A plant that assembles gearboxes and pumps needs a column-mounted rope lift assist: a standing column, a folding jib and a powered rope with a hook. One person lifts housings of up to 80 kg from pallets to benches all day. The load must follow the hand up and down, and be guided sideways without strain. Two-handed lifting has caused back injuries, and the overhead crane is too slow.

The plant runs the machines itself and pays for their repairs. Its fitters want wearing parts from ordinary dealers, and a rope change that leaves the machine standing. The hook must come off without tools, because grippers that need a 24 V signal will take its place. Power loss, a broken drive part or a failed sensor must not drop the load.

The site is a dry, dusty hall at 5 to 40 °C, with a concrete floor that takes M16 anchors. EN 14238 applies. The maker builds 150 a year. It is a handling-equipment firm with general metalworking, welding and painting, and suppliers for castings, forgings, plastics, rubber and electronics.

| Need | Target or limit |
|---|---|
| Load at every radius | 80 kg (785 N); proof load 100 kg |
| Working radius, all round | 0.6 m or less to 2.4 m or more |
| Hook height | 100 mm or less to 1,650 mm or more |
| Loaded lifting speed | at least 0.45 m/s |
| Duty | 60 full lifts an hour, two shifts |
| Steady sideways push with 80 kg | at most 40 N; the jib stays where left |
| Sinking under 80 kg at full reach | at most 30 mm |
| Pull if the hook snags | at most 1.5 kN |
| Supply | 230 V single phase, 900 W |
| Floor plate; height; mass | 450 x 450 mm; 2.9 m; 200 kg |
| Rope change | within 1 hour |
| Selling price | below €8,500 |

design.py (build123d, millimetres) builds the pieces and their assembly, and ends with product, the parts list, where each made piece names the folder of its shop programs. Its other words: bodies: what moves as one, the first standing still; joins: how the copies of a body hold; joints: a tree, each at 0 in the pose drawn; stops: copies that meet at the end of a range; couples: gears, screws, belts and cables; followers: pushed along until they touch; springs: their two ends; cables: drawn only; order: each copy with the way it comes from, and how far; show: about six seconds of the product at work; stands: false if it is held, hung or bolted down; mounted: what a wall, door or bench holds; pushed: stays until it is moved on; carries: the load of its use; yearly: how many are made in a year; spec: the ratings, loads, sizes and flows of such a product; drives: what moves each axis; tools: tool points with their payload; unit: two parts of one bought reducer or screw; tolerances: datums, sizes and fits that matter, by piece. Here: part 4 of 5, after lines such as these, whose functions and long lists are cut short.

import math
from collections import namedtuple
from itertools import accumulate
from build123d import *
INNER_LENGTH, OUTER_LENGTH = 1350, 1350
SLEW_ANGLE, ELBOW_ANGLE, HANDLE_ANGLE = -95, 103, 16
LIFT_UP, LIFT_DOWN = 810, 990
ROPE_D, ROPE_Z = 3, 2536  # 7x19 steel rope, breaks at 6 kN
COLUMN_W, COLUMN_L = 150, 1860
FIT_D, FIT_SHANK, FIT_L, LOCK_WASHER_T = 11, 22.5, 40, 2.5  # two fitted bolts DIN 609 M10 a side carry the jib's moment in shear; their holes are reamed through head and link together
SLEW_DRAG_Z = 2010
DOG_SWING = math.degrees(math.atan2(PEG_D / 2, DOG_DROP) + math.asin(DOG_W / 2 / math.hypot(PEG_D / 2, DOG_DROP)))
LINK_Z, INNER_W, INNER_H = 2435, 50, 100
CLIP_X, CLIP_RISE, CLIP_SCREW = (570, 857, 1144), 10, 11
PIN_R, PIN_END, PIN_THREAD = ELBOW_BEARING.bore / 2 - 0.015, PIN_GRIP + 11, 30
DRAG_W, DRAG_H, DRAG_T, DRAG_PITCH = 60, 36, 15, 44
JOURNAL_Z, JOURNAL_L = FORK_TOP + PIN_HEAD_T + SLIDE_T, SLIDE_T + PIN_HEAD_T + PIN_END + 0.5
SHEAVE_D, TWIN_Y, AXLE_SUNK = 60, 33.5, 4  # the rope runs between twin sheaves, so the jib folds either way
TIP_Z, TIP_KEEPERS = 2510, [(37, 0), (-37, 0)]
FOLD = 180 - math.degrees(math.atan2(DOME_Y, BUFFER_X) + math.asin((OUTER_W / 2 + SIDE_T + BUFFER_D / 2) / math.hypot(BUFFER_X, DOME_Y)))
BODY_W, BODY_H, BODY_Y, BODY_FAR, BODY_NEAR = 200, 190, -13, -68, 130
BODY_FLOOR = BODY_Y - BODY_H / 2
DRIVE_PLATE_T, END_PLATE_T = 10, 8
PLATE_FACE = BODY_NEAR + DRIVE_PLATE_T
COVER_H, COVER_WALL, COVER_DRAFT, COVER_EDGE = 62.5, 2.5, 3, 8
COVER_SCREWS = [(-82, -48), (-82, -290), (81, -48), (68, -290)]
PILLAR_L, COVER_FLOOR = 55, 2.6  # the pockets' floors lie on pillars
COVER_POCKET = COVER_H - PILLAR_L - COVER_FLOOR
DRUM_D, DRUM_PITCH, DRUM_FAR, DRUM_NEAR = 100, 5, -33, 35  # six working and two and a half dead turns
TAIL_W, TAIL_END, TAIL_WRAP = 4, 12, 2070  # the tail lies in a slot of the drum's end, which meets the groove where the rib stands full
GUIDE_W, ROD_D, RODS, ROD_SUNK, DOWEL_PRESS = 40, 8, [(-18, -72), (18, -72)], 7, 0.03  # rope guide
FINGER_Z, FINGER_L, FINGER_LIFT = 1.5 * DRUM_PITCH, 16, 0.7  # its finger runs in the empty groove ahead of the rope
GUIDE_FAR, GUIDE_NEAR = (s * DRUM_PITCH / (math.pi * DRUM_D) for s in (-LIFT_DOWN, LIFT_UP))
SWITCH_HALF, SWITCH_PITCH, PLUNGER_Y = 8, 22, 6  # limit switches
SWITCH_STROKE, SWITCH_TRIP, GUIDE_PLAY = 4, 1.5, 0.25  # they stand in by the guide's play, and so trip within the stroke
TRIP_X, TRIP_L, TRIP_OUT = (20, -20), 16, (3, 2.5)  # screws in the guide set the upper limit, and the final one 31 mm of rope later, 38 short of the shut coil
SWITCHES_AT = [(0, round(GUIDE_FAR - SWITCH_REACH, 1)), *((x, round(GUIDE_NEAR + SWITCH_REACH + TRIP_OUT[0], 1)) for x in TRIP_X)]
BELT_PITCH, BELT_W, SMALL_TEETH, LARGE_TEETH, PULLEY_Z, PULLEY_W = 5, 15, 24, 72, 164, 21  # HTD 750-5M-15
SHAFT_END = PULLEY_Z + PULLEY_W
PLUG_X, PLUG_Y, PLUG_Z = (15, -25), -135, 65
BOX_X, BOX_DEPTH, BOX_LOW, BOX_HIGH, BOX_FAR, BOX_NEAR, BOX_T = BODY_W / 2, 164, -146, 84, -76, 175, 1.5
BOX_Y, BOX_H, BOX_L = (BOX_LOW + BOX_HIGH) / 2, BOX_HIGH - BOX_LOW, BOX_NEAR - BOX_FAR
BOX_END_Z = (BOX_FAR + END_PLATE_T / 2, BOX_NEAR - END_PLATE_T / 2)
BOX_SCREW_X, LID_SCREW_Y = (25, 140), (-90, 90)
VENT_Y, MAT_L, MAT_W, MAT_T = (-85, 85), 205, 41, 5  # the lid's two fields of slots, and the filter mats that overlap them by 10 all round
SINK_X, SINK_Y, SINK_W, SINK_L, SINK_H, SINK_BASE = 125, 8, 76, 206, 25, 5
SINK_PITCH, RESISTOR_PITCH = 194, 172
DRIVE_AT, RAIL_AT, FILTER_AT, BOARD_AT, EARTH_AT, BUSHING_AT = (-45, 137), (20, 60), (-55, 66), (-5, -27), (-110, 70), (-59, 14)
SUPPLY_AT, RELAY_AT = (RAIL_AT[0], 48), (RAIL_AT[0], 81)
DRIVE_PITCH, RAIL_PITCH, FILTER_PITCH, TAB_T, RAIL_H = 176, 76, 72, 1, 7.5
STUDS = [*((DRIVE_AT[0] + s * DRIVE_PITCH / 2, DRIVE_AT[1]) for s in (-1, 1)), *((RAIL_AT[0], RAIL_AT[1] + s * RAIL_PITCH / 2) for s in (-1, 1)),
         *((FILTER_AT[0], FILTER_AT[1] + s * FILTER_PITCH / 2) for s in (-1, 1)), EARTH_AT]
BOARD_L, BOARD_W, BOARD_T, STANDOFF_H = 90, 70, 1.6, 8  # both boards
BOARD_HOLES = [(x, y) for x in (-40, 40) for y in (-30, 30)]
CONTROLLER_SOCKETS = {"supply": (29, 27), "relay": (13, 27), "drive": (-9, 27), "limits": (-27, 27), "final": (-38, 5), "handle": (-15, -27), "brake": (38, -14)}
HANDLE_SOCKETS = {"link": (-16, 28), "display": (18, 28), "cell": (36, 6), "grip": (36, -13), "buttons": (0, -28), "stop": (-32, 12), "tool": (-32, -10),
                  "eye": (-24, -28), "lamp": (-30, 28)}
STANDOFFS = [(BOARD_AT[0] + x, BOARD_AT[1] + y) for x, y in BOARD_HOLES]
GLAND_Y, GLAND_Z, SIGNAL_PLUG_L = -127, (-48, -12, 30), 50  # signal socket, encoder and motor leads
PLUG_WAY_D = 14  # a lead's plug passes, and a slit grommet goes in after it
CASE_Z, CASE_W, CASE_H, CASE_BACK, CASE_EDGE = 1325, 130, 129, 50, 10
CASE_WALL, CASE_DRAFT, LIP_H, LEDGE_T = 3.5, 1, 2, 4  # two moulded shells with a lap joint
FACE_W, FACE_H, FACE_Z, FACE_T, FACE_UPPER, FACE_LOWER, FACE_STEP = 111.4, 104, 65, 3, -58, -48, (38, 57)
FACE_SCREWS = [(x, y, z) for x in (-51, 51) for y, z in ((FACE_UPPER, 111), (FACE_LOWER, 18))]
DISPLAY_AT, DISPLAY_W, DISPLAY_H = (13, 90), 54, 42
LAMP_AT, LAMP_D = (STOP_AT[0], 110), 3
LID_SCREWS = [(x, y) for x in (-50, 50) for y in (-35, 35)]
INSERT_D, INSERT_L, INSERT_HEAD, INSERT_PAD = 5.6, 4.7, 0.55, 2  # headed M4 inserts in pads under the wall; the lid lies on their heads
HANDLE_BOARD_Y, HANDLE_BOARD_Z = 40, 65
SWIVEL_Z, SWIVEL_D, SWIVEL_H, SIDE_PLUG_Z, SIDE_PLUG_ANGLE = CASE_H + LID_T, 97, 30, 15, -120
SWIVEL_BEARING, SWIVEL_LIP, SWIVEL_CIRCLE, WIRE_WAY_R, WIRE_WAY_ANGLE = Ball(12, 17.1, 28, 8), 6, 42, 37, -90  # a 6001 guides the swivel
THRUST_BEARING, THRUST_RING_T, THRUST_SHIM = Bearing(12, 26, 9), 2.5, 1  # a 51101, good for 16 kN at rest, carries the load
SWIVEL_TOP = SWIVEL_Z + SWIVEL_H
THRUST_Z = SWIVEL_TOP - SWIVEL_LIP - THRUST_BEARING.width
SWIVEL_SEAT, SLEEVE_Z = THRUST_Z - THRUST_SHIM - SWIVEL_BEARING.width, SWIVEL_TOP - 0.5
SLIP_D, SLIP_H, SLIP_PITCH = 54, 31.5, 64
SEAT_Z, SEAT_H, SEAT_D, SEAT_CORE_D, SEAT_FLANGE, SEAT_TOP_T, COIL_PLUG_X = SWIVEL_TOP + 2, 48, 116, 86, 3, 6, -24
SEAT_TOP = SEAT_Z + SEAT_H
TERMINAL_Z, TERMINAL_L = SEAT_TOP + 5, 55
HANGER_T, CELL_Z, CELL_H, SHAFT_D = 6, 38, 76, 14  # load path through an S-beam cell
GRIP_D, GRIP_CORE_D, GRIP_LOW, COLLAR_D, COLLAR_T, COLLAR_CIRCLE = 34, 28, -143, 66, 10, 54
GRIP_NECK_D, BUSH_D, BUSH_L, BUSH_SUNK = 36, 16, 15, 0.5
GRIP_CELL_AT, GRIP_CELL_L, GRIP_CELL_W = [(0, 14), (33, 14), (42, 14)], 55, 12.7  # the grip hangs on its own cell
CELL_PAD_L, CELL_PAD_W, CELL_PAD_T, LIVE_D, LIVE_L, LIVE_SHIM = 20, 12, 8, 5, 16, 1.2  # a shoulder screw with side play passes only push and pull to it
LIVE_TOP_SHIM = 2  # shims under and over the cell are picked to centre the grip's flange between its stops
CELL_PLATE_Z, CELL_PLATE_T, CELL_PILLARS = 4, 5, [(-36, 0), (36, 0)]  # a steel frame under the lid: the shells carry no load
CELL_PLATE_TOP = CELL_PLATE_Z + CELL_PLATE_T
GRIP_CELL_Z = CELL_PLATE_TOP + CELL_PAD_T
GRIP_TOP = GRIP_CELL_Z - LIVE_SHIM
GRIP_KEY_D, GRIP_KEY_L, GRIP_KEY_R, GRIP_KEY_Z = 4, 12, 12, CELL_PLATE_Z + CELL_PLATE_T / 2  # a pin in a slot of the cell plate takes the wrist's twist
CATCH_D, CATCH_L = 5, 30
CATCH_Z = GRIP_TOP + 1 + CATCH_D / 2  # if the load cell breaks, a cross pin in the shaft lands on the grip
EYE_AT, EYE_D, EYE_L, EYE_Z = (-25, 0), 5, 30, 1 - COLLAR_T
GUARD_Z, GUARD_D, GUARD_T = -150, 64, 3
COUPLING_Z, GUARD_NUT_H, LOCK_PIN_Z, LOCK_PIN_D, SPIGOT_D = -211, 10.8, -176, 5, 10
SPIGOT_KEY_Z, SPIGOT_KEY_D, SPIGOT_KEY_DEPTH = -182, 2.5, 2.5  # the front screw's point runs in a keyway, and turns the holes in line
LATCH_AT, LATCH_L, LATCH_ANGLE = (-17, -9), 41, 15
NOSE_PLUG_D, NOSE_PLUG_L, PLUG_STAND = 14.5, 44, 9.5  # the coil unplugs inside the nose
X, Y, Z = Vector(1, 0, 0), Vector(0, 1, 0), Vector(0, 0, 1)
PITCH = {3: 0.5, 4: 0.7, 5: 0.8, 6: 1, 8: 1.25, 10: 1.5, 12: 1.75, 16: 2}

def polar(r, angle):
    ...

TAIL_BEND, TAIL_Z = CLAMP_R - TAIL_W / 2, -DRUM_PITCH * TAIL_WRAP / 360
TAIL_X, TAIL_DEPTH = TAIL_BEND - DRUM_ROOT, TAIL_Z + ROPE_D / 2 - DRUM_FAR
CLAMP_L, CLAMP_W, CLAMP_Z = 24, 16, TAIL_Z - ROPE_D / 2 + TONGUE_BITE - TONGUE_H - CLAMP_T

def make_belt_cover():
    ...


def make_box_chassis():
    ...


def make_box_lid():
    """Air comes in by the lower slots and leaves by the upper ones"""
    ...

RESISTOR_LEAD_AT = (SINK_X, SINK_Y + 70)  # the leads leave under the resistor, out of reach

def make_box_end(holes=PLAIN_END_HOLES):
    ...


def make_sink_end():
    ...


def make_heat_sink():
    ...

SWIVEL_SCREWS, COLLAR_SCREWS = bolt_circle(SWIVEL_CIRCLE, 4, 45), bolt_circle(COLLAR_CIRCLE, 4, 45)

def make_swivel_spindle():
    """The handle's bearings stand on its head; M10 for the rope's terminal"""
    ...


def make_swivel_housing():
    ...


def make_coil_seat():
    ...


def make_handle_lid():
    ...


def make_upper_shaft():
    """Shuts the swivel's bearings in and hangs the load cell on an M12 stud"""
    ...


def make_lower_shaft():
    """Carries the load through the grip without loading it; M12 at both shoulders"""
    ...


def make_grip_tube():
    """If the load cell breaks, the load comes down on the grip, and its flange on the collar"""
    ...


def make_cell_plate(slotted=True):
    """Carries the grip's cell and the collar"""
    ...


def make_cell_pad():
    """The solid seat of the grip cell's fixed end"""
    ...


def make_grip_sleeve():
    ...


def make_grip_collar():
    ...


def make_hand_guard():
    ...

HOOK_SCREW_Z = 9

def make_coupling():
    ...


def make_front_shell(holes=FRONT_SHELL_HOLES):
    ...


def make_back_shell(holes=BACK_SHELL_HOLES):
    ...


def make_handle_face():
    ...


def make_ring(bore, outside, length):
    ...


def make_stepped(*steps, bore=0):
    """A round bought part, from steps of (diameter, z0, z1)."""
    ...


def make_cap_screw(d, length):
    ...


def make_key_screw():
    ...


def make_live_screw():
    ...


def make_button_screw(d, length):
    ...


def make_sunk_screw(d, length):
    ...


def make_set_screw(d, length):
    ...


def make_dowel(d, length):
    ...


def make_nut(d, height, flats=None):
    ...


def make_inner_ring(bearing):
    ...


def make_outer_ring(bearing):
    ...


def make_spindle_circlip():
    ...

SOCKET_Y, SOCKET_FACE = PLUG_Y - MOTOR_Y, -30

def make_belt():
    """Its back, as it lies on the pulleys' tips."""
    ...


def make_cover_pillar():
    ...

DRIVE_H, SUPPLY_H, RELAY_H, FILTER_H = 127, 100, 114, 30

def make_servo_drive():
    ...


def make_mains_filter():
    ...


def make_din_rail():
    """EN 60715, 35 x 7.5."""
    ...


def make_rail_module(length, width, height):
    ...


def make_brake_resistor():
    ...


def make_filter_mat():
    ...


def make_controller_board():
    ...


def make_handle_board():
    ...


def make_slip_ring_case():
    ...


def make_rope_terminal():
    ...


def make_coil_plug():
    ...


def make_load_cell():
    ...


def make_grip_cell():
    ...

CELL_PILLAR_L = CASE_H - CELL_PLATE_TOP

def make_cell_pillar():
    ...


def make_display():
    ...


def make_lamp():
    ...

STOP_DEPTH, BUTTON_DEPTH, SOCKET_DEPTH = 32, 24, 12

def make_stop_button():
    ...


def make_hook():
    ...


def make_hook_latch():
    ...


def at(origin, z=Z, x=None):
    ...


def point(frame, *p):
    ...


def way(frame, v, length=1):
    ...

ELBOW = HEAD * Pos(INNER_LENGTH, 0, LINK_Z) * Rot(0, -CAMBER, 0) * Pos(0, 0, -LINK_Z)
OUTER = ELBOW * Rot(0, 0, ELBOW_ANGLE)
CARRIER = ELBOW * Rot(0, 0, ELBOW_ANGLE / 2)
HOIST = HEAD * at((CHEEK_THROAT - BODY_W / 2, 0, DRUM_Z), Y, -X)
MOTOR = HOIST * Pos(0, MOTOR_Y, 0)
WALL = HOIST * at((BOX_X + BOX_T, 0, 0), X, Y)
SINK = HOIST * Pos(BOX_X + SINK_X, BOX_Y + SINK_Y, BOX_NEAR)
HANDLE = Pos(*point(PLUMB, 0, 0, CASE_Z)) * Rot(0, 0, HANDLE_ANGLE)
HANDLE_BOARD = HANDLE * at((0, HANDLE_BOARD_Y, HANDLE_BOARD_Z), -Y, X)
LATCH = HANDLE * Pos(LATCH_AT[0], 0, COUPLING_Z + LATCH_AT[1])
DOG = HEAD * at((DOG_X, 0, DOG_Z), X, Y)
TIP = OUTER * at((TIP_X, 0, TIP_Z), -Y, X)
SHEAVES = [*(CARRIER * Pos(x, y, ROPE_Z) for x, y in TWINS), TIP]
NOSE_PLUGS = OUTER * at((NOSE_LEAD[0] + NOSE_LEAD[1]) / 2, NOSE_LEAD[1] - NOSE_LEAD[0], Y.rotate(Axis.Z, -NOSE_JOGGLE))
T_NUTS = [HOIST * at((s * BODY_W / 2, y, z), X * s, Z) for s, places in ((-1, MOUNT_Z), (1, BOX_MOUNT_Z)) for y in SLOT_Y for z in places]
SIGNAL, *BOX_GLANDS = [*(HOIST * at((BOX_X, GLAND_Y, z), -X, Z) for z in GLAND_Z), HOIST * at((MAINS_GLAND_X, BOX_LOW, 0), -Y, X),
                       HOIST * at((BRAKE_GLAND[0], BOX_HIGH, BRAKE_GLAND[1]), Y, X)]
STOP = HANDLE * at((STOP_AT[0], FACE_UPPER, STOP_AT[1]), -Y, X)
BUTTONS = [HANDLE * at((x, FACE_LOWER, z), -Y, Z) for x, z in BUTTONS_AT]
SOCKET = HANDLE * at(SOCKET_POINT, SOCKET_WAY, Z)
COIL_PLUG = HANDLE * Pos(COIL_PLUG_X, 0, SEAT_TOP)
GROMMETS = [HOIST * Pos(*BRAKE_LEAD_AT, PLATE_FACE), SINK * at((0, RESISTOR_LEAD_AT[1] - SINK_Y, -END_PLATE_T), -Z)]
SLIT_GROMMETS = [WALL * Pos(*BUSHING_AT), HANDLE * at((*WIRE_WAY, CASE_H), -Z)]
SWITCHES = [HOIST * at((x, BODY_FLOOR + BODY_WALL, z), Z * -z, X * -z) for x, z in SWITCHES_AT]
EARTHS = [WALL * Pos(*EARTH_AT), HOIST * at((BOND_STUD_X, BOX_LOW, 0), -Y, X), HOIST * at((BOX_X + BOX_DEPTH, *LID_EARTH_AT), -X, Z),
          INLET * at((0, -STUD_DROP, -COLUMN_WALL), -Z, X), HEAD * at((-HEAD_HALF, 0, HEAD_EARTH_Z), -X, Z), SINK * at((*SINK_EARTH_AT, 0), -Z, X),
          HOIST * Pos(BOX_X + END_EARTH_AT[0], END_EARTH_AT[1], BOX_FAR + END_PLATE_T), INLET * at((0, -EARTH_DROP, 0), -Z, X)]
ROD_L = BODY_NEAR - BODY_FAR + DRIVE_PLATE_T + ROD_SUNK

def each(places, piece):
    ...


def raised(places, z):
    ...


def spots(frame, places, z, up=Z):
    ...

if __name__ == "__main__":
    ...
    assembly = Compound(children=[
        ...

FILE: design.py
        MOTOR * at((18, 0, PULLEY_Z - 7), X) * make_set_screw(5, 6),  # Pulley set screw-1
        HOIST * Pos(0, 0, PULLEY_Z + (PULLEY_W - BELT_W) / 2) * make_belt(),  # Belt-1
        *each(spots(HOIST, COVER_SCREWS, PLATE_FACE), make_cover_pillar()),  # Cover pillar
        HOIST * Pos(0, 0, PLATE_FACE) * make_belt_cover(),  # Belt cover-1
        *each(spots(HOIST, COVER_SCREWS, PLATE_FACE + COVER_H - COVER_POCKET), make_button_screw(5, 12)),  # Cover screw
        *each(GROMMETS, make_stepped((8, -10, 0), (11, 0, 1.5), bore=6)),  # Grommet
        *each(SLIT_GROMMETS, make_stepped((PLUG_WAY_D, -8, 0), (PLUG_WAY_D + 3, 0, 1.5), bore=8)),  # Slit grommet

        HOIST * Pos(BOX_X, 0, 0) * make_box_chassis(),  # Box chassis-1
        *each(raised(T_NUTS[4:], BOX_T), make_button_screw(8, 12)),  # Chassis screw
        HOIST * Pos(BOX_X, BOX_Y, BOX_FAR) * make_box_end(),  # Box end-1
        HOIST * Pos(BOX_X, BOX_Y, BOX_NEAR - END_PLATE_T) * make_sink_end(),  # Sink end-1
        HOIST * at((BOX_X + BOX_DEPTH, BOX_Y, (BOX_FAR + BOX_NEAR) / 2), X, Z) * make_box_lid(),  # Box lid-1
        *each([HOIST * at((BOX_X + BOX_DEPTH + BOX_T, BOX_Y + y, (BOX_FAR + BOX_NEAR) / 2), X, Z) for y in VENT_Y], make_filter_mat()),  # Filter mat
        *each([HOIST * at((BOX_X + x, BOX_Y + s * BOX_H / 2, z), Y * s) for s in (1, -1) for x in BOX_SCREW_X for z in BOX_END_Z], make_button_screw(4, 10)),  # Box screw
        *each([HOIST * at((BOX_X + BOX_DEPTH + BOX_T, BOX_Y + y, z), X) for y in LID_SCREW_Y for z in BOX_END_Z], make_button_screw(4, 10)),  # Box lid screw
        SINK * make_heat_sink(),  # Heat sink-1
        *each(spots(SINK, [(0, s * SINK_PITCH / 2) for s in (-1, 1)], SINK_BASE)
              + spots(SINK, [(0, s * RESISTOR_PITCH / 2) for s in (-1, 1)], SINK_BASE + TAB_T), make_button_screw(4, 12)),  # Sink screw
        SINK * Pos(0, 0, SINK_BASE) * make_brake_resistor(),  # Braking resistor-1
        *each(raised(BOX_GLANDS, -BOX_T - 8), make_nut(16, 8)),  # Gland nut
        SIGNAL * make_stepped((20, -BOX_T - 6, -BOX_T), (16, -BOX_T, 8), (NOSE_PLUG_D, 8, 40), (10, 40, SIGNAL_PLUG_L)),  # Signal plug-1
        SIGNAL * make_nut(16, 3, 19),  # Signal nut-1
        *each(raised(spots(WALL, STUDS, 0) + EARTHS[1:3], -BOX_T), make_stepped((4, 0, 8))),  # Stud
        *each(raised(spots(WALL, STUDS, 0) + EARTHS[1:4], TAB_T), make_nut(4, 3.2)),  # Stud nut
        *each(EARTHS, make_ring(4.3, 8, TAB_T / 2)),  # Earth washer
        *each(raised(EARTHS, TAB_T / 2), make_ring(4.3, 10, TAB_T / 2)),  # Earth lug
        *each(raised(EARTHS[4:], TAB_T), make_button_screw(4, 6)),  # Earth screw
        *each(spots(WALL, STANDOFFS, -BOX_T), make_ring(3, 4.2, STANDOFF_H)),  # Standoff
        WALL * Pos(*BOARD_AT, STANDOFF_H - BOX_T) * make_controller_board(),  # Controller board-1
        *each(spots(WALL, STANDOFFS, STANDOFF_H - BOX_T + BOARD_T) + spots(HANDLE_BOARD, BOARD_HOLES, BOARD_T), make_cap_screw(3, 6)),  # Board screw
        WALL * Pos(*DRIVE_AT) * make_servo_drive(),  # Servo drive-1
        WALL * Pos(*FILTER_AT) * make_mains_filter(),  # Mains filter-1
        WALL * Pos(*RAIL_AT) * make_din_rail(),  # DIN rail-1
        WALL * Pos(*SUPPLY_AT) * make_rail_module(90, 40, SUPPLY_H),  # Power supply-1
        WALL * Pos(*RELAY_AT) * make_rail_module(99, 22.5, RELAY_H),  # Safety relay-1

        HANDLE * Pos(0, 0, TERMINAL_Z) * make_rope_terminal(),  # Rope terminal-1
        HANDLE * Pos(0, 0, SEAT_TOP) * make_nut(10, 5),  # Spindle nut-1
        HANDLE * Pos(0, 0, SWIVEL_SEAT) * make_swivel_spindle(),  # Swivel spindle-1
        HANDLE * Pos(0, 0, SEAT_Z) * make_coil_seat(),  # Coil seat-1
        COIL_PLUG * make_coil_plug(),  # Coil plug-1
        HANDLE * Pos(0, 0, SWIVEL_TOP) * make_slip_ring_case(),  # Slip ring case-1
        HANDLE * Pos(0, 0, SLEEVE_Z) * make_ring(12, 18, SEAT_TOP - SEAT_TOP_T - SLEEVE_Z),  # Slip ring sleeve-1
        HANDLE * Pos(0, 0, SLEEVE_Z - 1) * make_spindle_circlip(),  # Spindle circlip-1
        *each(spots(HANDLE, [(s * SLIP_PITCH / 2, 0) for s in (-1, 1)], SWIVEL_TOP + 2), make_cap_screw(3, 8)),  # Slip ring screw
        HANDLE * Pos(0, 0, SWIVEL_SEAT) * make_inner_ring(SWIVEL_BEARING),  # Swivel inner ring-1
        HANDLE * Pos(0, 0, SWIVEL_SEAT) * make_outer_ring(SWIVEL_BEARING),  # Swivel outer ring-1
        HANDLE * Pos(0, 0, THRUST_Z - THRUST_SHIM) * make_ring(THRUST_BEARING.bore, 17, THRUST_SHIM),  # Swivel shim-1
        HANDLE * Pos(0, 0, THRUST_Z) * make_ring(*THRUST_BEARING[:2], THRUST_RING_T),  # Thrust shaft ring-1
        HANDLE * Pos(0, 0, THRUST_Z) * make_stepped((THRUST_BEARING.outside, THRUST_RING_T + 0.05, THRUST_BEARING.width), bore=13),  # Thrust housing ring-1
        HANDLE * Pos(0, 0, SWIVEL_Z) * make_swivel_housing(),  # Swivel housing-1
        HANDLE * at((*polar(SWIVEL_D / 2, SIDE_PLUG_ANGLE), SWIVEL_Z + SIDE_PLUG_Z), Vector(polar(1, SIDE_PLUG_ANGLE))) * make_button_screw(8, 8),  # Side plug-1
        HANDLE * Pos(0, 0, CASE_H) * make_handle_lid(),  # Handle lid-1
        HANDLE * Pos(0, 0, CASE_H) * make_upper_shaft(),  # Upper shaft-1
        *each(spots(HANDLE, SWIVEL_SCREWS, CASE_H - HANGER_T, -Z), make_cap_screw(5, 25)),  # Swivel screw
        HANDLE * Pos(0, 0, CELL_Z) * make_load_cell(),  # Load cell-1
        *each([HANDLE * Pos(0, 0, z) for z in (CELL_Z + CELL_H, CELL_Z - 6)], make_nut(12, 6)),  # Cell nut
        HANDLE * make_lower_shaft(),  # Lower shaft-1
        HANDLE * at((-CATCH_L / 2, 0, CATCH_Z), X) * make_dowel(CATCH_D, CATCH_L),  # Catch pin-1
        HANDLE * make_front_shell(),  # Front shell-1
        HANDLE * make_back_shell(),  # Back shell-1
        *each(spots(HANDLE, LID_SCREWS, CASE_H), make_stepped((INSERT_D, -INSERT_HEAD - INSERT_L, 0), (7.1, -INSERT_HEAD, 0), bore=4)),  # Wall insert
        *each(spots(HANDLE, LID_SCREWS, SWIVEL_Z), make_sunk_screw(4, 12)),  # Handle lid screw
        *each([*(HANDLE * at((x, y + FACE_T, z), -Y) for x, y, z in FACE_SCREWS), *spots(HANDLE_BOARD, BOARD_HOLES, 0)], make_stepped((4, -4, 0), bore=3)),  # Case insert
        HANDLE_BOARD * make_handle_board(),  # Handle board-1
        HANDLE * make_handle_face(),  # Handle face-1
        *each([HANDLE * at(p, -Y) for p in FACE_SCREWS], make_button_screw(3, 8)),  # Face screw
        HANDLE * at((DISPLAY_AT[0], FACE_UPPER + FACE_T, DISPLAY_AT[1]), -Y, X) * make_display(),  # Display-1
        STOP * make_stop_button(),  # Stop button-1
        HANDLE * at((LAMP_AT[0], FACE_UPPER + FACE_T + 1, LAMP_AT[1]), -Y, X) * make_lamp(),  # Lamp-1
        *each(BUTTONS, make_stepped((16, -BUTTON_DEPTH, 0), (19, 0, 3), (14, 3, 5))),  # Push button
        SOCKET * make_stepped((16, -SOCKET_DEPTH, 0), (27, 0, 3), (22, 3, 6)),  # Tool socket-1
        *each([*raised([STOP, *BUTTONS], -FACE_T - 3), SOCKET * Pos(0, 0, -CASE_WALL - 3), COIL_PLUG * Pos(0, 0, -SEAT_TOP_T - 3)], make_nut(16, 3, 19)),  # Panel nut
        HANDLE * Pos(0, 0, -COLLAR_T) * make_grip_collar(),  # Grip collar-1
        *each(spots(HANDLE, COLLAR_SCREWS, -COLLAR_T, -Z), make_sunk_screw(4, 20)),  # Collar screw
        *each(spots(HANDLE, COLLAR_SCREWS, 0), make_ring(4.3, 7, CELL_PLATE_Z)),  # Collar spacer
        HANDLE * Pos(0, 0, CELL_PLATE_Z) * make_cell_plate(),  # Cell plate-1
        *each(spots(HANDLE, CELL_PILLARS, CELL_PLATE_TOP), make_cell_pillar()),  # Cell pillar
        *each(spots(HANDLE, CELL_PILLARS, SWIVEL_Z) + spots(HANDLE, CELL_PILLARS, CELL_PLATE_Z, -Z), make_sunk_screw(5, 12)),  # Pillar screw
        HANDLE * make_grip_tube(),  # Grip tube-1
        HANDLE * at((0, -GRIP_KEY_R, GRIP_KEY_Z), -Y) * make_dowel(GRIP_KEY_D, GRIP_KEY_L),  # Grip key-1
        HANDLE * Pos(*EYE_AT, EYE_Z) * make_stepped((EYE_D, 0, EYE_L)),  # Hand eye-1
        HANDLE * Pos(*EYE_AT, CELL_PLATE_TOP) * make_nut(EYE_D, 2.5, 7),  # Eye nut-1
        HANDLE * Pos(0, 0, GRIP_LOW) * make_grip_sleeve(),  # Grip sleeve-1
        *each([HANDLE * Pos(0, 0, z) for z in (GRIP_TOP - BUSH_L - BUSH_SUNK, GRIP_LOW + BUSH_SUNK)], make_ring(SHAFT_D + 0.1, BUSH_D, BUSH_L)),  # Grip bush
        HANDLE * Pos(0, 0, GRIP_CELL_Z) * make_grip_cell(),  # Grip cell-1
        HANDLE * Pos(*GRIP_CELL_AT[0], GRIP_TOP) * make_ring(LIVE_D + 0.1, 10, LIVE_SHIM),  # Grip cell washer-1
        HANDLE * Pos(*GRIP_CELL_AT[0], GRIP_CELL_Z + GRIP_CELL_W) * make_ring(LIVE_D + 0.1, 8, LIVE_TOP_SHIM),  # Grip cell shims-1
        HANDLE * Pos(*GRIP_CELL_AT[0], GRIP_TOP) * make_live_screw(),  # Grip cell screw-1
        HANDLE * Pos(0, 0, CELL_PLATE_TOP) * make_cell_pad(),  # Cell pad-1
        *each(spots(HANDLE, GRIP_CELL_AT[1:], GRIP_CELL_Z + GRIP_CELL_W), make_cap_screw(4, 25)),  # Cell pad screw
        HANDLE * Pos(0, 0, GUARD_Z) * make_hand_guard(),  # Hand guard-1
        HANDLE * at((0, 0, GUARD_Z), -Z, X) * make_nut(12, GUARD_NUT_H),  # Guard nut-1
        HANDLE * Pos(0, 0, COUPLING_Z) * make_coupling(),  # Coupling-1
        HANDLE * at((0, -19, SPIGOT_KEY_Z), -Y) * make_key_screw(),  # Key screw-1
        HANDLE * at((19, 0, LOCK_PIN_Z), X) * make_stepped((LOCK_PIN_D, -42, 0), (9, 0, 7), (15, 7, 12), (6, 12, 15)),  # Lock pin-1
        HANDLE * at((24, 0, COUPLING_Z + HOOK_SCREW_Z), X) * make_set_screw(5, 16),  # Hook set screw-1
        HANDLE * Pos(0, 0, COUPLING_Z) * make_hook(),  # Hook-1
        LATCH * Rot(0, LATCH_ANGLE, 0) * make_hook_latch(),  # Hook latch-1
    ])


# ================================================================ The product
GREEN, YELLOW, BLACK, GREY, ANODISED = "#3fb52f paint", "#f2dc3c paint", "#141416 paint", "#a3a3a8 paint", "black anodised"
S235, S355, ALUMINIUM, ACETAL, ALLOY_STEEL = "mild steel S235", "structural steel S355", "aluminium 6061-T6", "acetal (POM)", "alloy steel 42CrMo4"
MOTOR_UNIT = "AC servo motor 230 V 750 W, 3000 rpm, 2.4 N m, 3.5 A, flange 110, with multi-turn absolute encoder"
REDUCER_UNIT = "planetary reducer 10:1, frame 90, 80 N m, with keyed input and output shafts"
BRAKE_UNIT = "spring-applied brake 24 V 20 W, 12 N m"
SWITCH_UNIT = "plunger limit switch 24 V 3 A, two positive-opening contacts, 4 mm travel"
CLUTCH_UNIT = "timing pulley HTD 72-5M-15 on a friction torque limiter, set to 7 N m, bore 14, keyed"
THRUST_UNIT = "thrust ball bearing 51101"
STACK_UNIT = "stack of 7 disc springs DIN 2093 B20, free length 9.45"
SLACK_UNIT = "limit switch with sprung roller lever 24 V 3 A"
SLIP_UNIT = "through-bore slip ring, 8 ways of 2 A, bore 12"
HOOK_UNIT = "forged shank hook 500 kg, M16, with sprung safety latch"


def made(count, material, finish, **more):
    return count, {"material": material, "finish": finish, **more}


def standard(count, name, **more):
    return count, {"bought": name, **more}


def bought(count, name, material, finish, grams, *threads, **more):
    return count, {"bought": name, "material": material, "finish": finish, "grams": grams, **({"threads": list(threads)} if threads else {}), **more}


def thread(male, d, z0, z1, pitch=None, x=0, y=0):
    return {"male": male, "d": d, "pitch": pitch or PITCH[d], "from": [x, y, z0], "to": [x, y, z1]}


def spacer(count):
    return bought(count, f"hexagon spacer M5 x {PILLAR_L:g}, male and female", "steel", "zinc steel", 23, thread(True, 5, 0, -8), thread(False, 5, PILLAR_L, PILLAR_L - 12))


def switch_threads(y):
    return [{"male": False, "d": 3, "pitch": 0.5, "from": [s * SWITCH_PITCH / 2, 0, 0], "to": [s * SWITCH_PITCH / 2, y, 0]} for s in (-1, 1)]


PIECES = {
    "Base plate": made(1, S235, GREEN), "Column": made(1, S355, GREEN), "Flange": made(1, S355, GREEN), "Slew post": made(1, S355, GREEN),
    "Anchor washer": standard(4, "ISO7089 M16"), "Anchor bolt": bought(4, "concrete anchor M16 with hexagon head, the part above the floor", "steel", "zinc steel", 75),
    "Mains inlet": bought(1, "panel plug 230 V 16 A, 2 poles and earth, with earth tail, M20", "PA6", "black plastic", 45, thread(True, 20, 0, -14, 1.5)),
    "Inlet plate": made(1, S235, GREEN), "Inlet screw": standard(4, "ISO7380 M5x10"), "Cord pillar": spacer(1),
    "Cord clamp": bought(1, "split cord clamp 8 mm", "PA6", "black plastic", 3), "Cord screw": standard(1, "ISO4762 M5x12"),
    "Column stud": standard(1, "ISO7380 M4x12"),
    "Stop peg": made(1, ALLOY_STEEL, GREEN), "Peg screw": standard(1, "ISO4762 M10x30"),
    "Abutment ring": made(1, "steel C45", "steel"), "Slew seal": bought(1, "steel sealing ring (Nilos AK) for 32915", "steel", "zinc steel", 12),
    "Main cone": bought(1, "cone of tapered roller bearing 32915", "bearing steel", "steel", 350),
    "Slew cone": bought(1, "cone of tapered roller bearing 32012", "bearing steel", "steel", 390),
    "Slew tab washer": bought(1, "tab washer MB12", "steel", "steel", 25), "Slew locknut": bought(1, "locknut KM12", "steel", "steel", 170, thread(False, 60, 0, 11, 2)),
    "Main cup": bought(1, "cup of tapered roller bearing 32915", "bearing steel", "steel", 180),
    "Slew cup": bought(1, "cup of tapered roller bearing 32012", "bearing steel", "steel", 200),
    "Main grease ring": bought(1, "steel sealing ring (Nilos JV) for 32915", "steel", "zinc steel", 9),
    "Slew grease ring": bought(1, "steel sealing ring (Nilos JV) for 32012", "steel", "zinc steel", 9),

    "Slew hub": made(1, S355, GREEN), "Cheek": made(2, S355, GREEN), "Back plate": made(1, S355, GREEN),
    "Hub cap": made(1, ALUMINIUM, "aluminium"), "Hub cap screw": standard(4, "ISO4762 M4x12"), "Gland": standard(5, "GLAND M16"),
    "Stop bar": made(1, S235, "blackened steel"), "Stop dog": made(1, S355, "zinc steel"),
    "Dog screw": bought(1, "shoulder screw ISO 7379 12 x 12, M10", "steel", "zinc steel", 35, thread(True, 10, 0, -16)),
    "Cheek washer": bought(12, "wedge-lock washer pair 11.4 x 18.5 x 2.5", "steel", "zinc steel", 3),
    "Fitted bolt": bought(4, "fitted bolt DIN 609 M10x40, 8.8", "steel", "zinc steel", 38, thread(True, 10, -FIT_SHANK, -FIT_L)),
    "Cheek bolt": standard(8, "ISO4017 M10x25", finish="zinc steel"), "Blanking bolt": standard(2, "ISO4017 M8x10", finish=GREEN),
    "Drag block": made(2, ALUMINIUM, "aluminium", threads=[thread(False, 12, 0, DRAG_T)]), "Drag block screw": standard(4, "ISO4762 M6x25"),
    "Drag screw": standard(2, "ISO4026 M12x40"), "Drag nut": standard(2, "ISO4035 M12"),
    "Slew springs": bought(1, STACK_UNIT, "spring steel", "blackened steel", 10), "Elbow springs": bought(1, STACK_UNIT, "spring steel", "blackened steel", 10),
    "Thrust disc": made(2, ALLOY_STEEL, "blackened steel"),
    "Slew pad": made(1, "phenolic laminate", "brown plastic"), "Elbow pad": made(1, "phenolic laminate", "brown plastic"),

    "Inner tube": made(1, S355, GREEN), "Root plate": made(1, S355, GREEN), "Top bar": made(1, S355, GREEN), "Low bar": made(1, S355, GREEN),
    "Elbow hub": made(1, S355, GREEN), "Hub plug": standard(1, "ISO4026 M8x10", finish="blackened steel"),
    "Buffer": bought(2, "domed rubber buffer 25 x 17 with M6 stud", "rubber NR", "grey rubber", 14, thread(True, 6, 0, -8)), "Hoist dowel": standard(2, "ISO2338 8x24"),
    "Cable clip": bought(4, "split cable clip 6 mm", "PA6", "black plastic", 3), "Clip screw": standard(4, "ISO4762 M5x10", finish="blackened steel"),
    "Needle bearing": bought(2, "sealed needle roller bearing RNA4906-2RS, 35 x 47 x 17", "bearing steel", "steel", 70),

    "Top fork": made(1, S355, GREEN), "Low fork": made(1, S355, GREEN), "Gusset": made(2, S355, GREEN), "Outer tube": made(1, S355, GREEN),
    "Nose plate": made(1, S355, GREEN), "Far nose plate": made(1, S355, GREEN),
    "Nose ring": made(1, S355, GREEN), "Nose lid": made(1, S355, GREEN), "Sheave lug": made(2, S355, GREEN),
    "Cable bung": bought(2, "ribbed plug for 60 x 60 x 4 tube, slit, with a way for 6 mm cable", "rubber EPDM", "black rubber", 40),
    "Elbow pin": made(1, "case-hardening steel 16MnCr5", "blackened steel"), "Pin dowel": bought(2, "spring pin ISO 8752 5 x 22", "spring steel", "blackened steel", 2.2),
    "Friction cone": made(1, "phenolic laminate", "brown plastic"),
    "Elbow tab washer": bought(1, "tab washer MB6", "steel", "steel", 8), "Elbow locknut": bought(1, "locknut KM6", "steel", "steel", 43, thread(False, PIN_THREAD, 0, 7, 1.5)),
    "Thrust washer": bought(1, "PTFE-lined thrust washer 18 x 32 x 1.5", "bronze", "bronze", 6), "Disc bush": bought(2, "PTFE-lined bush 16 x 18 x 15", "bronze", "bronze", 6),
    "Disc retainer": made(1, S355, "zinc steel"), "Retainer screw": standard(1, "ISO7380 M5x12"),
    "Pulley disc": made(1, ALUMINIUM, "aluminium"), "Carrier spindle": made(1, ALLOY_STEEL, "blackened steel"), "Disc screw": standard(4, "ISO10642 M4x10"),
    "Elbow sheave": made(2, ACETAL, "black plastic"), "Tip sheave": made(1, ACETAL, "#d8cfc0 plastic", folder="elbow_sheave"),
    "Sheave inner ring": standard(3, "BEARING 6201"), "Sheave outer ring": standard(3, "BEARING 6201"),
    "Sheave circlip": bought(3, "circlip DIN 472 32 x 1.2", "spring steel", "blackened steel", 2.2, flexible=True),
    "Sheave spacer": made(6, "stainless steel 303", "stainless steel"), "Sheave axle": made(2, "stainless steel 303", "stainless steel"),
    "Pulley cap": made(1, ALUMINIUM, BLACK), "Pulley cap screw": standard(2, "ISO7380 M6x35"),
    "Tip axle": made(1, "stainless steel 303", "stainless steel"), "Tip washer": bought(1, "washer ISO 7093 M6", "steel", "zinc steel", 3),
    "Tip screw": standard(1, "ISO7380 M6x12"), "Keeper pin": bought(2, "spring pin ISO 8752 5 x 28", "spring steel", "zinc steel", 3),
    "Plug holder": bought(1, "self-adhesive clip for M12 plugs", "PA6", "black plastic", 3),
    "Nose plugs": bought(1, "keyed cable plug and socket M12, 8 poles, mated", "TPU", "black plastic", 24),
    "Coiled cable": bought(1, "coiled cable PUR 8 x 0.25 mm2, shielded, coil 116, stretches to 2.2 m", "TPU", "black rubber", 380),

    "Hoist body": made(1, "aluminium 6063-T6", "aluminium"),
    "Slot nut": bought(8, "T-slot nut M8 with sprung ball", "steel", "zinc steel", 18, thread(False, 8, 3, -7.5)), "Hoist screw": standard(4, "ISO4762 M8x40"),
    "Drive plate": made(1, ALUMINIUM, "aluminium"), "End plate": made(1, ALUMINIUM, "aluminium"), "Plate screw": standard(8, "ISO4762 M6x20"),
    "Plate dowel": standard(4, "ISO2338 6x16"), "Hatch cover": made(1, "steel DC01", "zinc steel"), "Hatch screw": standard(2, "ISO7380 M4x10"),
    "Reducer case": bought(1, REDUCER_UNIT, "steel", "blackened steel", 1900),
    "Reducer input": bought(1, REDUCER_UNIT, "steel", "steel", 170, thread(False, 5, SHAFT_END - BODY_NEAR - 0.5, SHAFT_END - BODY_NEAR - 13.5)),
    "Reducer output": bought(1, REDUCER_UNIT, "steel", "steel", 750, thread(False, 6, 1 - BODY_NEAR, 17 - BODY_NEAR)), "Reducer screw": standard(4, "ISO4762 M6x20"),
    "Drum": made(1, "aluminium 7075-T6", "aluminium"), "Drum key": bought(1, "parallel key DIN 6885 6 x 6 x 32", "steel", "steel", 9),
    "Drum washer": bought(1, "washer 6.4 x 30 x 2", "steel", "zinc steel", 10), "Drum screw": standard(1, "ISO4762 M6x16"),
    "Drum inner ring": standard(1, "BEARING 6004"), "Drum outer ring": standard(1, "BEARING 6004"),
    "Stub axle": made(1, "steel C45", "blackened steel"), "Stub washer": bought(1, "hardened washer DIN 6340 M8", "steel", "zinc steel", 11), "Stub screw": standard(1, "ISO4762 M8x20"),
    "Rope clamp": made(1, S235, "zinc steel"), "Clamp screw": standard(2, "ISO4762 M4x16"),
    "Guide rod": bought(2, f"hardened and ground shaft 8 h6 x {ROD_L}", "steel", "chrome", 85), "Rope guide": made(1, ACETAL, "white plastic"),
    "Guide finger": bought(1, "dog-point set screw M4 x 16 with locking patch", "steel", "steel", 1.3, thread(True, 4, 0, FINGER_L - 2)),
    "Limit switch": bought(3, SWITCH_UNIT, "PBT-GF30", "black plastic", 9, *switch_threads(10)),
    "Switch plunger": bought(3, SWITCH_UNIT, "steel", "steel", 0.9), "Switch screw": standard(6, "ISO4762 M3x12"),
    "Trip screw": bought(2, "flat-point set screw M4 x 16 with locking patch", "steel", "steel", 1.3, thread(True, 4, 0, -TRIP_L)),
    "Slack switch": bought(1, SLACK_UNIT, "PBT-GF30", "black plastic", 9, *switch_threads(-10)),
    "Slack lever": bought(1, SLACK_UNIT, "PA6", "white plastic", 4), "Slack switch screw": standard(2, "ISO4762 M3x12"),
    "Brake magnet": bought(1, BRAKE_UNIT, "steel", "zinc steel", 720), "Brake disc": bought(1, BRAKE_UNIT, "steel", "blackened steel", 140), "Brake screw": standard(3, "ISO7380 M4x25"),
    "Input key": bought(1, "parallel key DIN 6885 5 x 5 x 40", "steel", "steel", 8),
    "Large pulley": bought(1, CLUTCH_UNIT, "aluminium", "aluminium", 440), "Slip hub": bought(1, CLUTCH_UNIT, "steel", "zinc steel", 330),
    "Pulley washer": bought(1, "washer 5.3 x 22 x 1.5", "steel", "zinc steel", 4), "Pulley screw": standard(1, "ISO4762 M5x12"),
    "Motor stator": bought(1, MOTOR_UNIT, "aluminium", BLACK, 3300, *(thread(True, 23, SOCKET_FACE, SOCKET_FACE - 8, 1, x, SOCKET_Y) for x in PLUG_X)),
    "Motor rotor": bought(1, MOTOR_UNIT, "steel", "steel", 1300), "Motor encoder": bought(1, MOTOR_UNIT, "aluminium", "#8a5a14 paint", 300),
    "Motor plug": bought(2, "keyed servo plug M23", "brass", "nickel", 70, thread(False, 23, 0, 8.5, 1)),
    "Motor washer": standard(4, "ISO7089 M8"), "Motor screw": standard(4, "ISO4762 M8x35"), "Motor nut": standard(4, "ISO7040 M8"),
    "Motor key": bought(1, "parallel key DIN 6885 B 6 x 6 x 32", "steel", "steel", 9),
    "Small pulley": bought(1, "timing pulley HTD 24-5M-15, bore 19, keyed", "steel", "blackened steel", 190,
                           {"male": False, "d": 5, "pitch": 0.8, "from": [18, 0, -7], "to": [12, 0, -7]}),
    "Pulley set screw": standard(1, "ISO4026 M5x6"), "Belt": bought(1, "timing belt HTD 750-5M-15", "rubber CR", "black rubber", 45),
    "Cover pillar": spacer(4), "Slit grommet": bought(2, "slit grommet 8 x 14 x 8", "rubber EPDM", "black rubber", 1.2),
    "Belt cover": made(1, "ABS", "#f2dc3c plastic"), "Cover screw": standard(4, "ISO7380 M5x12", finish="stainless steel"),
    "Grommet": bought(2, "sleeve grommet 6 x 8 x 10", "rubber EPDM", "black rubber", 0.5),

    "Box chassis": made(1, "steel DC01", BLACK), "Chassis screw": standard(4, "ISO7380 M8x12"), "Box end": made(1, ALUMINIUM, BLACK), "Sink end": made(1, ALUMINIUM, YELLOW),
    "Box lid": made(1, "steel DC01", BLACK), "Box screw": standard(8, "ISO7380 M4x10"), "Box lid screw": standard(4, "ISO7380 M4x10"),
    "Filter mat": bought(2, f"washable filter mat {MAT_L} x {MAT_W} x {MAT_T}, self-extinguishing, on stick-on hook tape", "PA6 V0", "black plastic", 3),
    "Heat sink": made(1, "aluminium 6063-T6", ANODISED), "Sink screw": standard(4, "ISO7380 M4x12"),
    "Braking resistor": bought(1, "aluminium-clad braking resistor 100 ohm 100 W with thermal cut-out", "aluminium", "aluminium", 230),
    "Gland nut": standard(4, "ISO4035 M16x1.5"), "Stud": standard(len(STUDS) + 2, "STUD M4x8"), "Stud nut": standard(len(STUDS) + 3, "ISO4032 M4"),
    "Signal plug": bought(1, "keyed cable plug M12 and rear-mounted panel socket, 8 poles, mated", "TPU", "black plastic", 30, thread(True, 16, 0, 8, 1)),
    "Signal nut": bought(1, "panel nut M16x1", "brass", "nickel", 3, thread(False, 16, 0, 3, 1)),
    "Earth lug": bought(8, "earth ring terminal M4", "copper", "tin", 0.3), "Earth washer": bought(8, "toothed lock washer DIN 6797 M4", "spring steel", "zinc steel", 0.14),

    "Earth screw": standard(4, "ISO7380 M4x6"), "Standoff": standard(4, "STANDOFF M3x8"),
    "Controller board": made(1, "FR4", "green plastic"), "Board screw": standard(8, "ISO4762 M3x6"),
    "Servo drive": bought(1, "servo drive 230 V 750 W, 5.5 A, 16 A peak, with safe torque off and isolated 24 V signals", "PC-ABS V0", "dark grey plastic", 1100),
    "Mains filter": bought(1, "mains filter 230 V 10 A with fuse", "steel", "tin", 170), "DIN rail": bought(1, "DIN rail 35 x 7.5 x 88", "steel", "zinc steel", 30),
    "Power supply": bought(1, "power supply 230 V to 24 V 60 W, with rail clip", "PC V0", "grey plastic", 330),
    "Safety relay": bought(1, "two-channel safety relay 24 V, 3 contacts of 6 A, with rail clip", "PA6 V0", "yellow plastic", 190),

    "Rope terminal": bought(1, "terminal M10 inside, swaged on the ready-made 3 mm rope", "stainless steel 316", "stainless steel", 26, thread(False, 10, 0, 16)),
    "Spindle nut": standard(1, "ISO4035 M10"), "Swivel spindle": made(1, ALLOY_STEEL, "blackened steel"), "Coil seat": made(1, ACETAL, "black plastic"),
    "Coil plug": bought(1, "keyed angled plug and panel socket M16, 8 poles", "PA6", "black plastic", 35, thread(True, 16, 0, -SEAT_TOP_T - 4, 1)),
    "Slip ring case": bought(1, SLIP_UNIT, "aluminium", "aluminium", 120), "Slip ring sleeve": bought(1, SLIP_UNIT, "brass", "brass", 45), "Slip ring screw": standard(2, "ISO4762 M3x8"),
    "Swivel inner ring": standard(1, "BEARING 6001"), "Swivel outer ring": standard(1, "BEARING 6001"),
    "Thrust shaft ring": bought(1, THRUST_UNIT, "bearing steel", "steel", 8), "Thrust housing ring": bought(1, THRUST_UNIT, "bearing steel", "steel", 14),
    "Swivel shim": bought(1, "shim ring 12 x 17 x 1", "steel", "steel", 0.9),
    "Spindle circlip": bought(1, "circlip DIN 471 12 x 1", "spring steel", "blackened steel", 0.5, flexible=True),
    "Swivel housing": made(1, ALUMINIUM, ANODISED), "Side plug": standard(1, "ISO7380 M8x8", finish="stainless steel"),
    "Handle lid": made(1, ALUMINIUM, ANODISED), "Upper shaft": made(1, ALLOY_STEEL, "blackened steel"), "Swivel screw": standard(4, "ISO4762 M5x25"),
    "Load cell": bought(1, "S-beam load cell 200 kg, 2 mV/V, M12", "steel", "nickel", 420, thread(False, 12, 0, 17), thread(False, 12, CELL_H, CELL_H - 17)),
    "Cell nut": standard(2, "ISO4035 M12"), "Lower shaft": made(1, ALLOY_STEEL, "blackened steel"), "Catch pin": standard(1, "ISO2338 5x30"),
    "Front shell": made(1, "PC-ABS", "#eeb81c plastic"), "Back shell": made(1, "PC-ABS", "#eeb81c plastic"),
    "Wall insert": bought(4, "knurled heat-set insert M4 with head, for a 5.6 hole", "brass", "brass", 0.7, thread(False, 4, 0, -INSERT_HEAD - INSERT_L)),
    "Lamp": standard(1, "LED 3", finish="white plastic"), "Handle lid screw": standard(4, "ISO10642 M4x12"), "Case insert": standard(8, "INSERT M3x4"),
    "Handle board": made(1, "FR4", "green plastic"), "Handle face": made(1, "PA12", GREY), "Face screw": standard(4, "ISO7380 M3x8", finish="stainless steel"),
    "Display": bought(1, "colour display module 2.6 inch, 5 V 0.5 W, SPI", "glass", "#27305e plastic", 25),
    "Stop button": bought(1, "emergency stop button 16 mm, 2 break contacts, 24 V", "PA6", "#d8222a plastic", 22, thread(True, 16, 0, -12, 1)),
    "Push button": bought(2, "push button 16 mm, 24 V", "PA6", "black plastic", 10, thread(True, 16, 0, -12, 1)),
    "Tool socket": bought(1, "keyed panel socket M16, 4 poles, with cap", "PA6", "black plastic", 15, thread(True, 16, 0, -SOCKET_DEPTH, 1)),
    "Panel nut": bought(5, "panel nut M16x1", "brass", "nickel", 3, thread(False, 16, 0, 3, 1)),
    "Grip collar": made(1, ALUMINIUM, ANODISED), "Collar screw": standard(4, "ISO10642 M4x20", finish="stainless steel"),
    "Collar spacer": bought(4, "spacer 4.3 x 7 x 4", "steel", "zinc steel", 0.75),
    "Cell plate": made(1, S355, "zinc steel"), "Pillar screw": standard(4, "ISO10642 M5x12"),
    "Cell pillar": bought(2, "hexagon spacer M5 x 120, both ends tapped", "steel", "zinc steel", 49, thread(False, 5, 0, 12), thread(False, 5, CELL_PILLAR_L, CELL_PILLAR_L - 12)),
    "Grip tube": made(1, ALUMINIUM, ANODISED), "Grip sleeve": made(1, "rubber EPDM", "black rubber"),
    "Grip bush": bought(2, "PTFE-lined bush 14 x 16 x 15", "bronze", "bronze", 5),
    "Grip cell": bought(1, "beam load cell 10 kg, 1 mV/V, 55 x 12.7 x 12.7", "aluminium", "aluminium", 17), "Grip key": standard(1, "ISO2338 4x12"),
    "Grip cell washer": bought(1, "shim rings DIN 988 5 x 10, picked in steps of 0.1, nominally 1.2", "steel", "steel", 0.5), "Cell pad": made(1, S235, "zinc steel"), "Cell pad screw": standard(2, "ISO4762 M4x25"),
    "Grip cell shims": bought(1, "shims for a shoulder screw, 5 x 8, picked in steps of 0.1, nominally 2", "steel", "steel", 0.5),
    "Grip cell screw": bought(1, "shoulder screw 5 x 16, M4", "steel", "blackened steel", 4.5, thread(True, 4, 0, -7)),
    "Hand eye": bought(1, "diffuse photoelectric sensor M5 x 0.5, 24 V 15 mA, PNP, light on, range 80 mm", "stainless steel", "stainless steel", 4, thread(True, EYE_D, 0, EYE_L, 0.5)),
    "Eye nut": bought(1, "sensor nut M5x0.5", "brass", "nickel", 0.5, thread(False, EYE_D, 0, 2.5, 0.5)),
    "Key screw": bought(1, "button screw M4 x 16 with dog point", "stainless steel", "stainless steel", 1.9, thread(True, 4, 0, -13)),
    "Hand guard": made(1, "stainless steel 304", "stainless steel"), "Guard nut": standard(1, "ISO4032 M12", finish="blackened steel"),
    "Coupling": made(1, "stainless steel 303", "stainless steel"), "Lock pin": bought(1, "ball lock pin 5 x 38", "stainless steel", "stainless steel", 18),
    "Hook set screw": standard(1, "ISO4026 M5x16", finish="stainless steel"),
    "Hook": bought(1, HOOK_UNIT, ALLOY_STEEL, BLACK, 480, thread(True, 16, 0, 17)), "Hook latch": bought(1, HOOK_UNIT, "steel", "zinc steel", 12),
}


def copies(*names):
    """Every copy of a piece by its name, or some of them by (name, number, ...)."""
    picks = [(n, *range(1, PIECES[n][0] + 1)) if isinstance(n, str) else n for n in names]
    return [f"{name}-{k}" for name, *numbers in picks for k in numbers]


def from_to(first, last):
    names = list(PIECES)
    return copies(*names[names.index(first):names.index(last) + 1])


# ---------------------------------------------------------------- What moves as one; a copy belongs to the first body that lists it
*WALL_STUDS, BOND_STUD, LID_STUD, COLUMN_STUD = range(1, PIECES["Stud nut"][0] + 1)
LIMITS = ("lower limit", "upper limit", "final limit")
SHEAVE_NAMES = ("left sheave", "right sheave", "tip sheave")
BODIES = {}
for body_name, members in {
    "column": from_to("Base plate", "Slew locknut") + copies(("Earth washer", 4, 8), ("Earth lug", 4, 8), ("Earth screw", 4), ("Stud nut", COLUMN_STUD)),
    "stop dog": copies("Stop dog"),
    "drum": copies("Drum", "Reducer output", "Drum key", "Drum washer", "Drum screw", "Drum outer ring", "Rope clamp", "Clamp screw"),
    "input shaft": copies("Reducer input", "Brake disc", "Input key", "Large pulley", "Slip hub", "Pulley washer", "Pulley screw"),
    "rotor": copies("Motor rotor", "Motor key", "Small pulley", "Pulley set screw"),
    "rope guide": copies("Rope guide", "Guide finger", "Trip screw"), **{name: [plunger] for name, plunger in zip(LIMITS, copies("Switch plunger"))},
    **{name: [sheave, f"Sheave outer ring-{k}", f"Sheave circlip-{k}"] for k, (name, sheave) in enumerate(zip(SHEAVE_NAMES, copies("Elbow sheave", "Tip sheave")), 1)},
    "sheave carrier": from_to("Disc retainer", "Disc screw") + copies("Sheave axle", ("Sheave inner ring", 1, 2), ("Sheave spacer", 1, 2, 4, 5), "Pulley cap", "Pulley cap screw"),
    "outer link": from_to("Top fork", "Coiled cable") + copies(("Cable clip", 4), ("Clip screw", 4)),
    "rope end": from_to("Rope terminal", "Coil plug") + copies("Slip ring sleeve", "Swivel inner ring", "Swivel shim", "Thrust shaft ring", "Spindle circlip", ("Panel nut", 5)),
    "latch": copies("Hook latch"),
    "handle": from_to("Slip ring case", "Hook") + copies(("Board screw", 5, 6, 7, 8), ("Slit grommet", 2)),
    "head": copies(*PIECES),
}.items():
    BODIES[body_name] = [c for c in members if not any(c in taken for taken in BODIES.values())]


def joined(how, one, *others):
    return [[a, b, how] for a in copies(one) for b in copies(*others)]


# Socket head screws are class 12.9.
JOINS = [
    # MAG welds
    *joined("weld", "Column", "Base plate", "Flange"), *joined("weld", "Slew post", "Flange"),
    *joined("weld", "Cheek", "Slew hub", "Back plate"), *joined("weld", "Inner tube", "Root plate", "Top bar", "Low bar", "Elbow hub"),
    *joined("weld", "Gusset", "Top fork", "Low fork", "Outer tube"),
    *(join for plate in ("Nose plate", "Far nose plate") for join in joined("weld", plate, "Outer tube", "Nose ring", "Nose lid")),
    *joined("weld", "Nose lid", "Nose ring", "Sheave lug"),
    # Tight in the sizes
    *joined("press", "Slew hub", "Main cup", "Slew cup"), *joined("press", "Slew post", "Main cone"), *joined("press", "Elbow hub", "Needle bearing"),
    *joined("press", "Root plate", "Hoist dowel"), *joined("press", "Hoist body", "Plate dowel"), *joined("press", "Drive plate", "Guide rod"),
    *joined("press", "Grip tube", "Grip key"), *joined("press", "Lower shaft", "Catch pin"),
    *([ring, sheave, "press"] for ring, sheave in zip(copies("Sheave outer ring"), copies("Elbow sheave", "Tip sheave"))),
    *joined("press", "Drum", "Drum outer ring"), *joined("press", "Grip tube", "Grip sleeve"),
    *joined("press", "Elbow pin", "Disc bush"), *joined("press", "Grip tube", "Grip bush"), *joined("press", "Keeper pin", "Sheave lug"), *joined("press", "Top fork", "Pin dowel"),
    *joined("press", "Outer tube", "Cable bung"), *joined("press", "Drive plate", ("Grommet", 1)), *joined("press", "Sink end", ("Grommet", 2)),
    *joined("press", "Hoist body", ("Slit grommet", 1)), *joined("press", "Handle lid", ("Slit grommet", 2)),
    # Studs and standoffs clinch themselves into the sheet, and the knurled inserts are melted in
    *joined("press", "Box chassis", ("Stud", *WALL_STUDS, BOND_STUD), "Standoff"), *joined("press", "Box lid", ("Stud", LID_STUD)),
    *joined("press", "Front shell", ("Wall insert", 1, 3), ("Case insert", 1, 2, 3, 4)), *joined("press", "Back shell", ("Wall insert", 2, 4), ("Case insert", 5, 6, 7, 8)),
    *joined("snap", "DIN rail", "Power supply", "Safety relay"), *joined("glue", "Handle face", "Display", "Lamp"),
    *joined("glue", "Box lid", "Filter mat"),
    *joined("glue", "Plug holder", "Far nose plate"), *joined("clamp", "Plug holder", "Nose plugs"),
    *joined("snap", "Lock pin", "Coupling"),  # two balls lock it until its button is pressed
]

ROPE_PER_DEGREE = math.pi * DRUM_D / 360


def hinge(name, on, moves, frame, axis=Z, **more):
    return {"name": name, "type": "hinge", "on": on, "moves": moves, "at": point(frame, 0, 0, 0), "axis": way(frame, axis), **more}


JOINTS = [
    hinge("slew", "column", "head", Pos(0, 0, SLEW_DRAG_Z), range=[-360 - SLEW_ANGLE, -SLEW_ANGLE], holds_by=["Slew pad-1", "Slew post-1"]),
    # With 80 kg, rope, sag and camber turn the elbow with 19 N m at most, against 25 N m of cone, pad and needles; both sides grow with the load.
    # Empty, its drag is 7 N m: the jib follows 5 N at the handle.
    hinge("elbow", "head", "outer link", ELBOW * Pos(0, 0, LINK_Z), range=[round(s * FOLD - ELBOW_ANGLE, 2) for s in (-1, 1)], holds_by=["Elbow pad-1", "Elbow pin-1"]),
    {"name": "lift", "type": "cord", "on": "outer link", "moves": "rope end", "at": point(OUTER, OUTER_LENGTH, 0, TIP_Z), "axis": [0, 0, -1], "range": [-LIFT_UP, LIFT_DOWN]},
    hinge("swivel", "rope end", "handle", HANDLE * Pos(0, 0, SWIVEL_SEAT + SWIVEL_BEARING.width)),
    hinge("drum", "head", "drum", HOIST, range=[round(travel / ROPE_PER_DEGREE) for travel in (-LIFT_UP, LIFT_DOWN)]),
    hinge("input shaft", "head", "input shaft", HOIST * Pos(0, 0, BODY_NEAR)),
    hinge("rotor", "head", "rotor", MOTOR * Pos(0, 0, BODY_NEAR)),
    {"name": "rope guide", "type": "slide", "on": "head", "moves": "rope guide", "at": point(HOIST, *RODS[0], 0), "axis": way(HOIST, Z), "range": [GUIDE_FAR, GUIDE_NEAR]},
    *({"name": name, "type": "slide", "on": "head", "moves": name, "at": point(frame, 0, PLUNGER_Y, 4), "axis": way(frame, Z), "range": [-SWITCH_STROKE, 0]}
      for name, frame in zip(LIMITS, SWITCHES)),
    hinge("sheave carrier", "outer link", "sheave carrier", CARRIER * Pos(0, 0, JOURNAL_Z - JOURNAL_L / 2)),
    *(hinge(name, on, name, frame) for name, on, frame in zip(SHEAVE_NAMES, ("sheave carrier", "sheave carrier", "outer link"), SHEAVES)),
    hinge("stop dog", "head", "stop dog", DOG, range=[-DOG_SWING, DOG_SWING], holds_by="load"),  # it hangs by its weight until the peg pushes it
    hinge("latch", "handle", "latch", LATCH, -Y, range=[0, 35], holds_by="hand"),  # the bought hook's own spring shuts it
]


# ---------------------------------------------------------------- Rope and leads
def run(body, frame, radius, *corners):
    """Points of a lead along straight legs, with bends of this radius."""
    p = [Vector(c) for c in corners]
    legs = [(b - a).normalized() for a, b in zip(p, p[1:])]
    marks = [(p[0], legs[0])]
    for corner, before, after in zip(p[1:], legs, legs[1:]):
        reach = radius * math.tan(math.radians(before.get_angle(after)) / 2)
        marks += [(corner - before * reach, before), (corner + after * reach, after)]
    return [[body, point(frame, *q), way(frame, d)] for q, d in [*marks, (p[-1], legs[-1])]]


def curve(body, frame, *points):
    """Points of a lead that hangs or winds freely; the first and last only give its direction."""
    return [[body, point(frame, *p), way(frame, Vector(b) - Vector(a))] for a, p, b in zip(points, points[1:], points[2:])]


def lead(d, *stretches, finish="black rubber"):
    return {"d": d, "finish": finish, "through": [mark for stretch in stretches for mark in stretch]}


def jumper(d, start, end, height):
    """From one terminal in the box out to this height above the wall, across, and in to the other."""
    return lead(d, run("head", WALL, 3.3 * d, start, (*start[:2], height), (*end[:2], height), end))


def controller(socket, height=STANDOFF_H - BOX_T + BOARD_T):
    return BOARD_AT[0] + CONTROLLER_SOCKETS[socket][0], BOARD_AT[1] + CONTROLLER_SOCKETS[socket][1], height


def drive(y, z=125):
    return y, z, DRIVE_H


def switch_lead(socket, angle, height, *corners):
    """Along the hoist's floor by corners (x, z), through its own side of the grommet, and over to the controller."""
    y, z, _ = Vector(BUSHING_AT) + Vector(polar(2, angle))
    return lead(2.5, run("head", HOIST, 9, *((a, SWITCH_LEAD_Y, b) for a, b in corners), (corners[-1][0], y, z), (BOX_X, y, z)),
                run("head", WALL, 9, (y, z, 10), (y, z, height), controller(socket, height), controller(socket)))


def to_handle_board(socket, *corners, y=20, d=2, aside=0):
    x, z = HANDLE_SOCKETS[socket][0] + aside, HANDLE_SOCKETS[socket][1]
    return lead(d, run("handle", HANDLE, 3.3 * d, *corners, (x, y, HANDLE_BOARD_Z + z), (x, HANDLE_BOARD_Y - BOARD_T, HANDLE_BOARD_Z + z)))


WALL_X, CLIP_Z = BOX_X + BOX_T, LINK_Z - INNER_H / 2 - CLIP_RISE
RESISTOR_Y, RESISTOR_H = BOX_Y + RESISTOR_LEAD_AT[1], RESISTOR_LEAD_AT[0] - BOX_T
NOSE_PLUG_ENDS = [point(OUTER.inverse() * NOSE_PLUGS, 0, 0, s * NOSE_PLUG_L) for s in (-1, 1)]
TAIL_R = TAIL_BEND + ROPE_D / 2
ROPE = lead(ROPE_D, curve("drum", HOIST, *((x, TAIL_R, TAIL_Z) for x in (TAIL_END, CLAMP_W / 2, -CLAMP_W / 2)),
                          *(Vector(TAIL_X, 0, TAIL_Z) + polar(TAIL_R, a) for a in (90, 100, 120, 150)),
                          *((*polar(DRUM_D / 2, 90 + a), DRUM_PITCH * a / 360) for a in range(-TAIL_WRAP, 1, 30))),
            run("head", HOIST, 0, (0, DRUM_D / 2, 0), (-BODY_W, DRUM_D / 2, -2)),
            [["sheave carrier", point(SHEAVES[0], *polar(SHEAVE_D / 2, a - 90), 0), way(CARRIER, polar(1, a))] for a in (-ELBOW_ANGLE / 2, 0, ELBOW_ANGLE / 2)],
            [["outer link", point(TIP, *polar(SHEAVE_D / 2, a), 0), way(TIP, polar(1, a - 90))] for a in (90, 45, 0)],
            [["rope end", point(HANDLE, 0, 0, TERMINAL_Z + TERMINAL_L), [0, 0, -1]]], finish="steel")
MAINS_Y = COLUMN_W / 2 - PILLAR_L - CLIP_RISE
SWITCH_LEAD_Y, (LOWER_SWITCH_Z, UPPER_SWITCH_Z, _) = BODY_FLOOR + 10, (z for _, z in SWITCHES_AT)
# Rails: 230 V, 5 A from the inlet on the column through cord clamp, post, fused filter and earth stud to the servo drive and the supply;
#   24 V, 2.5 A from the supply to the safety relay, the controller and, by the signal cable, the handle; 5 V from a converter on each board.
# Earth: box, lid, box end, heat sink, head, column and inlet plate each have a lug and toothed washer of their own; links and handle carry 24 V only.
# Motor (3.5 A, 10.5 A peak): servo drive, by the 4 x 1.5 mm2 motor lead. Encoder: servo drive, by its shielded lead. Braking resistor: the drive's chopper.
# Brake (0.83 A), by the lead over the cover: in series lie a contact of the safety relay, a relay that the drive's own brake output holds, and the
#   controller's transistor. Any one of them applies it, and a 33 V clamp across the coil lets it close in 30 ms.
# Lower and upper limit: two controller inputs; the slack-rope switch lies in series with the lower one.
# Load cell, grip cell, hand eye, display, lamp, buttons, tool socket: handle board, which talks RS-485 through slip ring, coil and signal cable.
# Stop button (by the same cable), final limit and the controller's watchdog relay: in series in both channels of the safety relay,
#   which opens the drive's safe torque off and the brake.
CABLES = [
    ROPE,
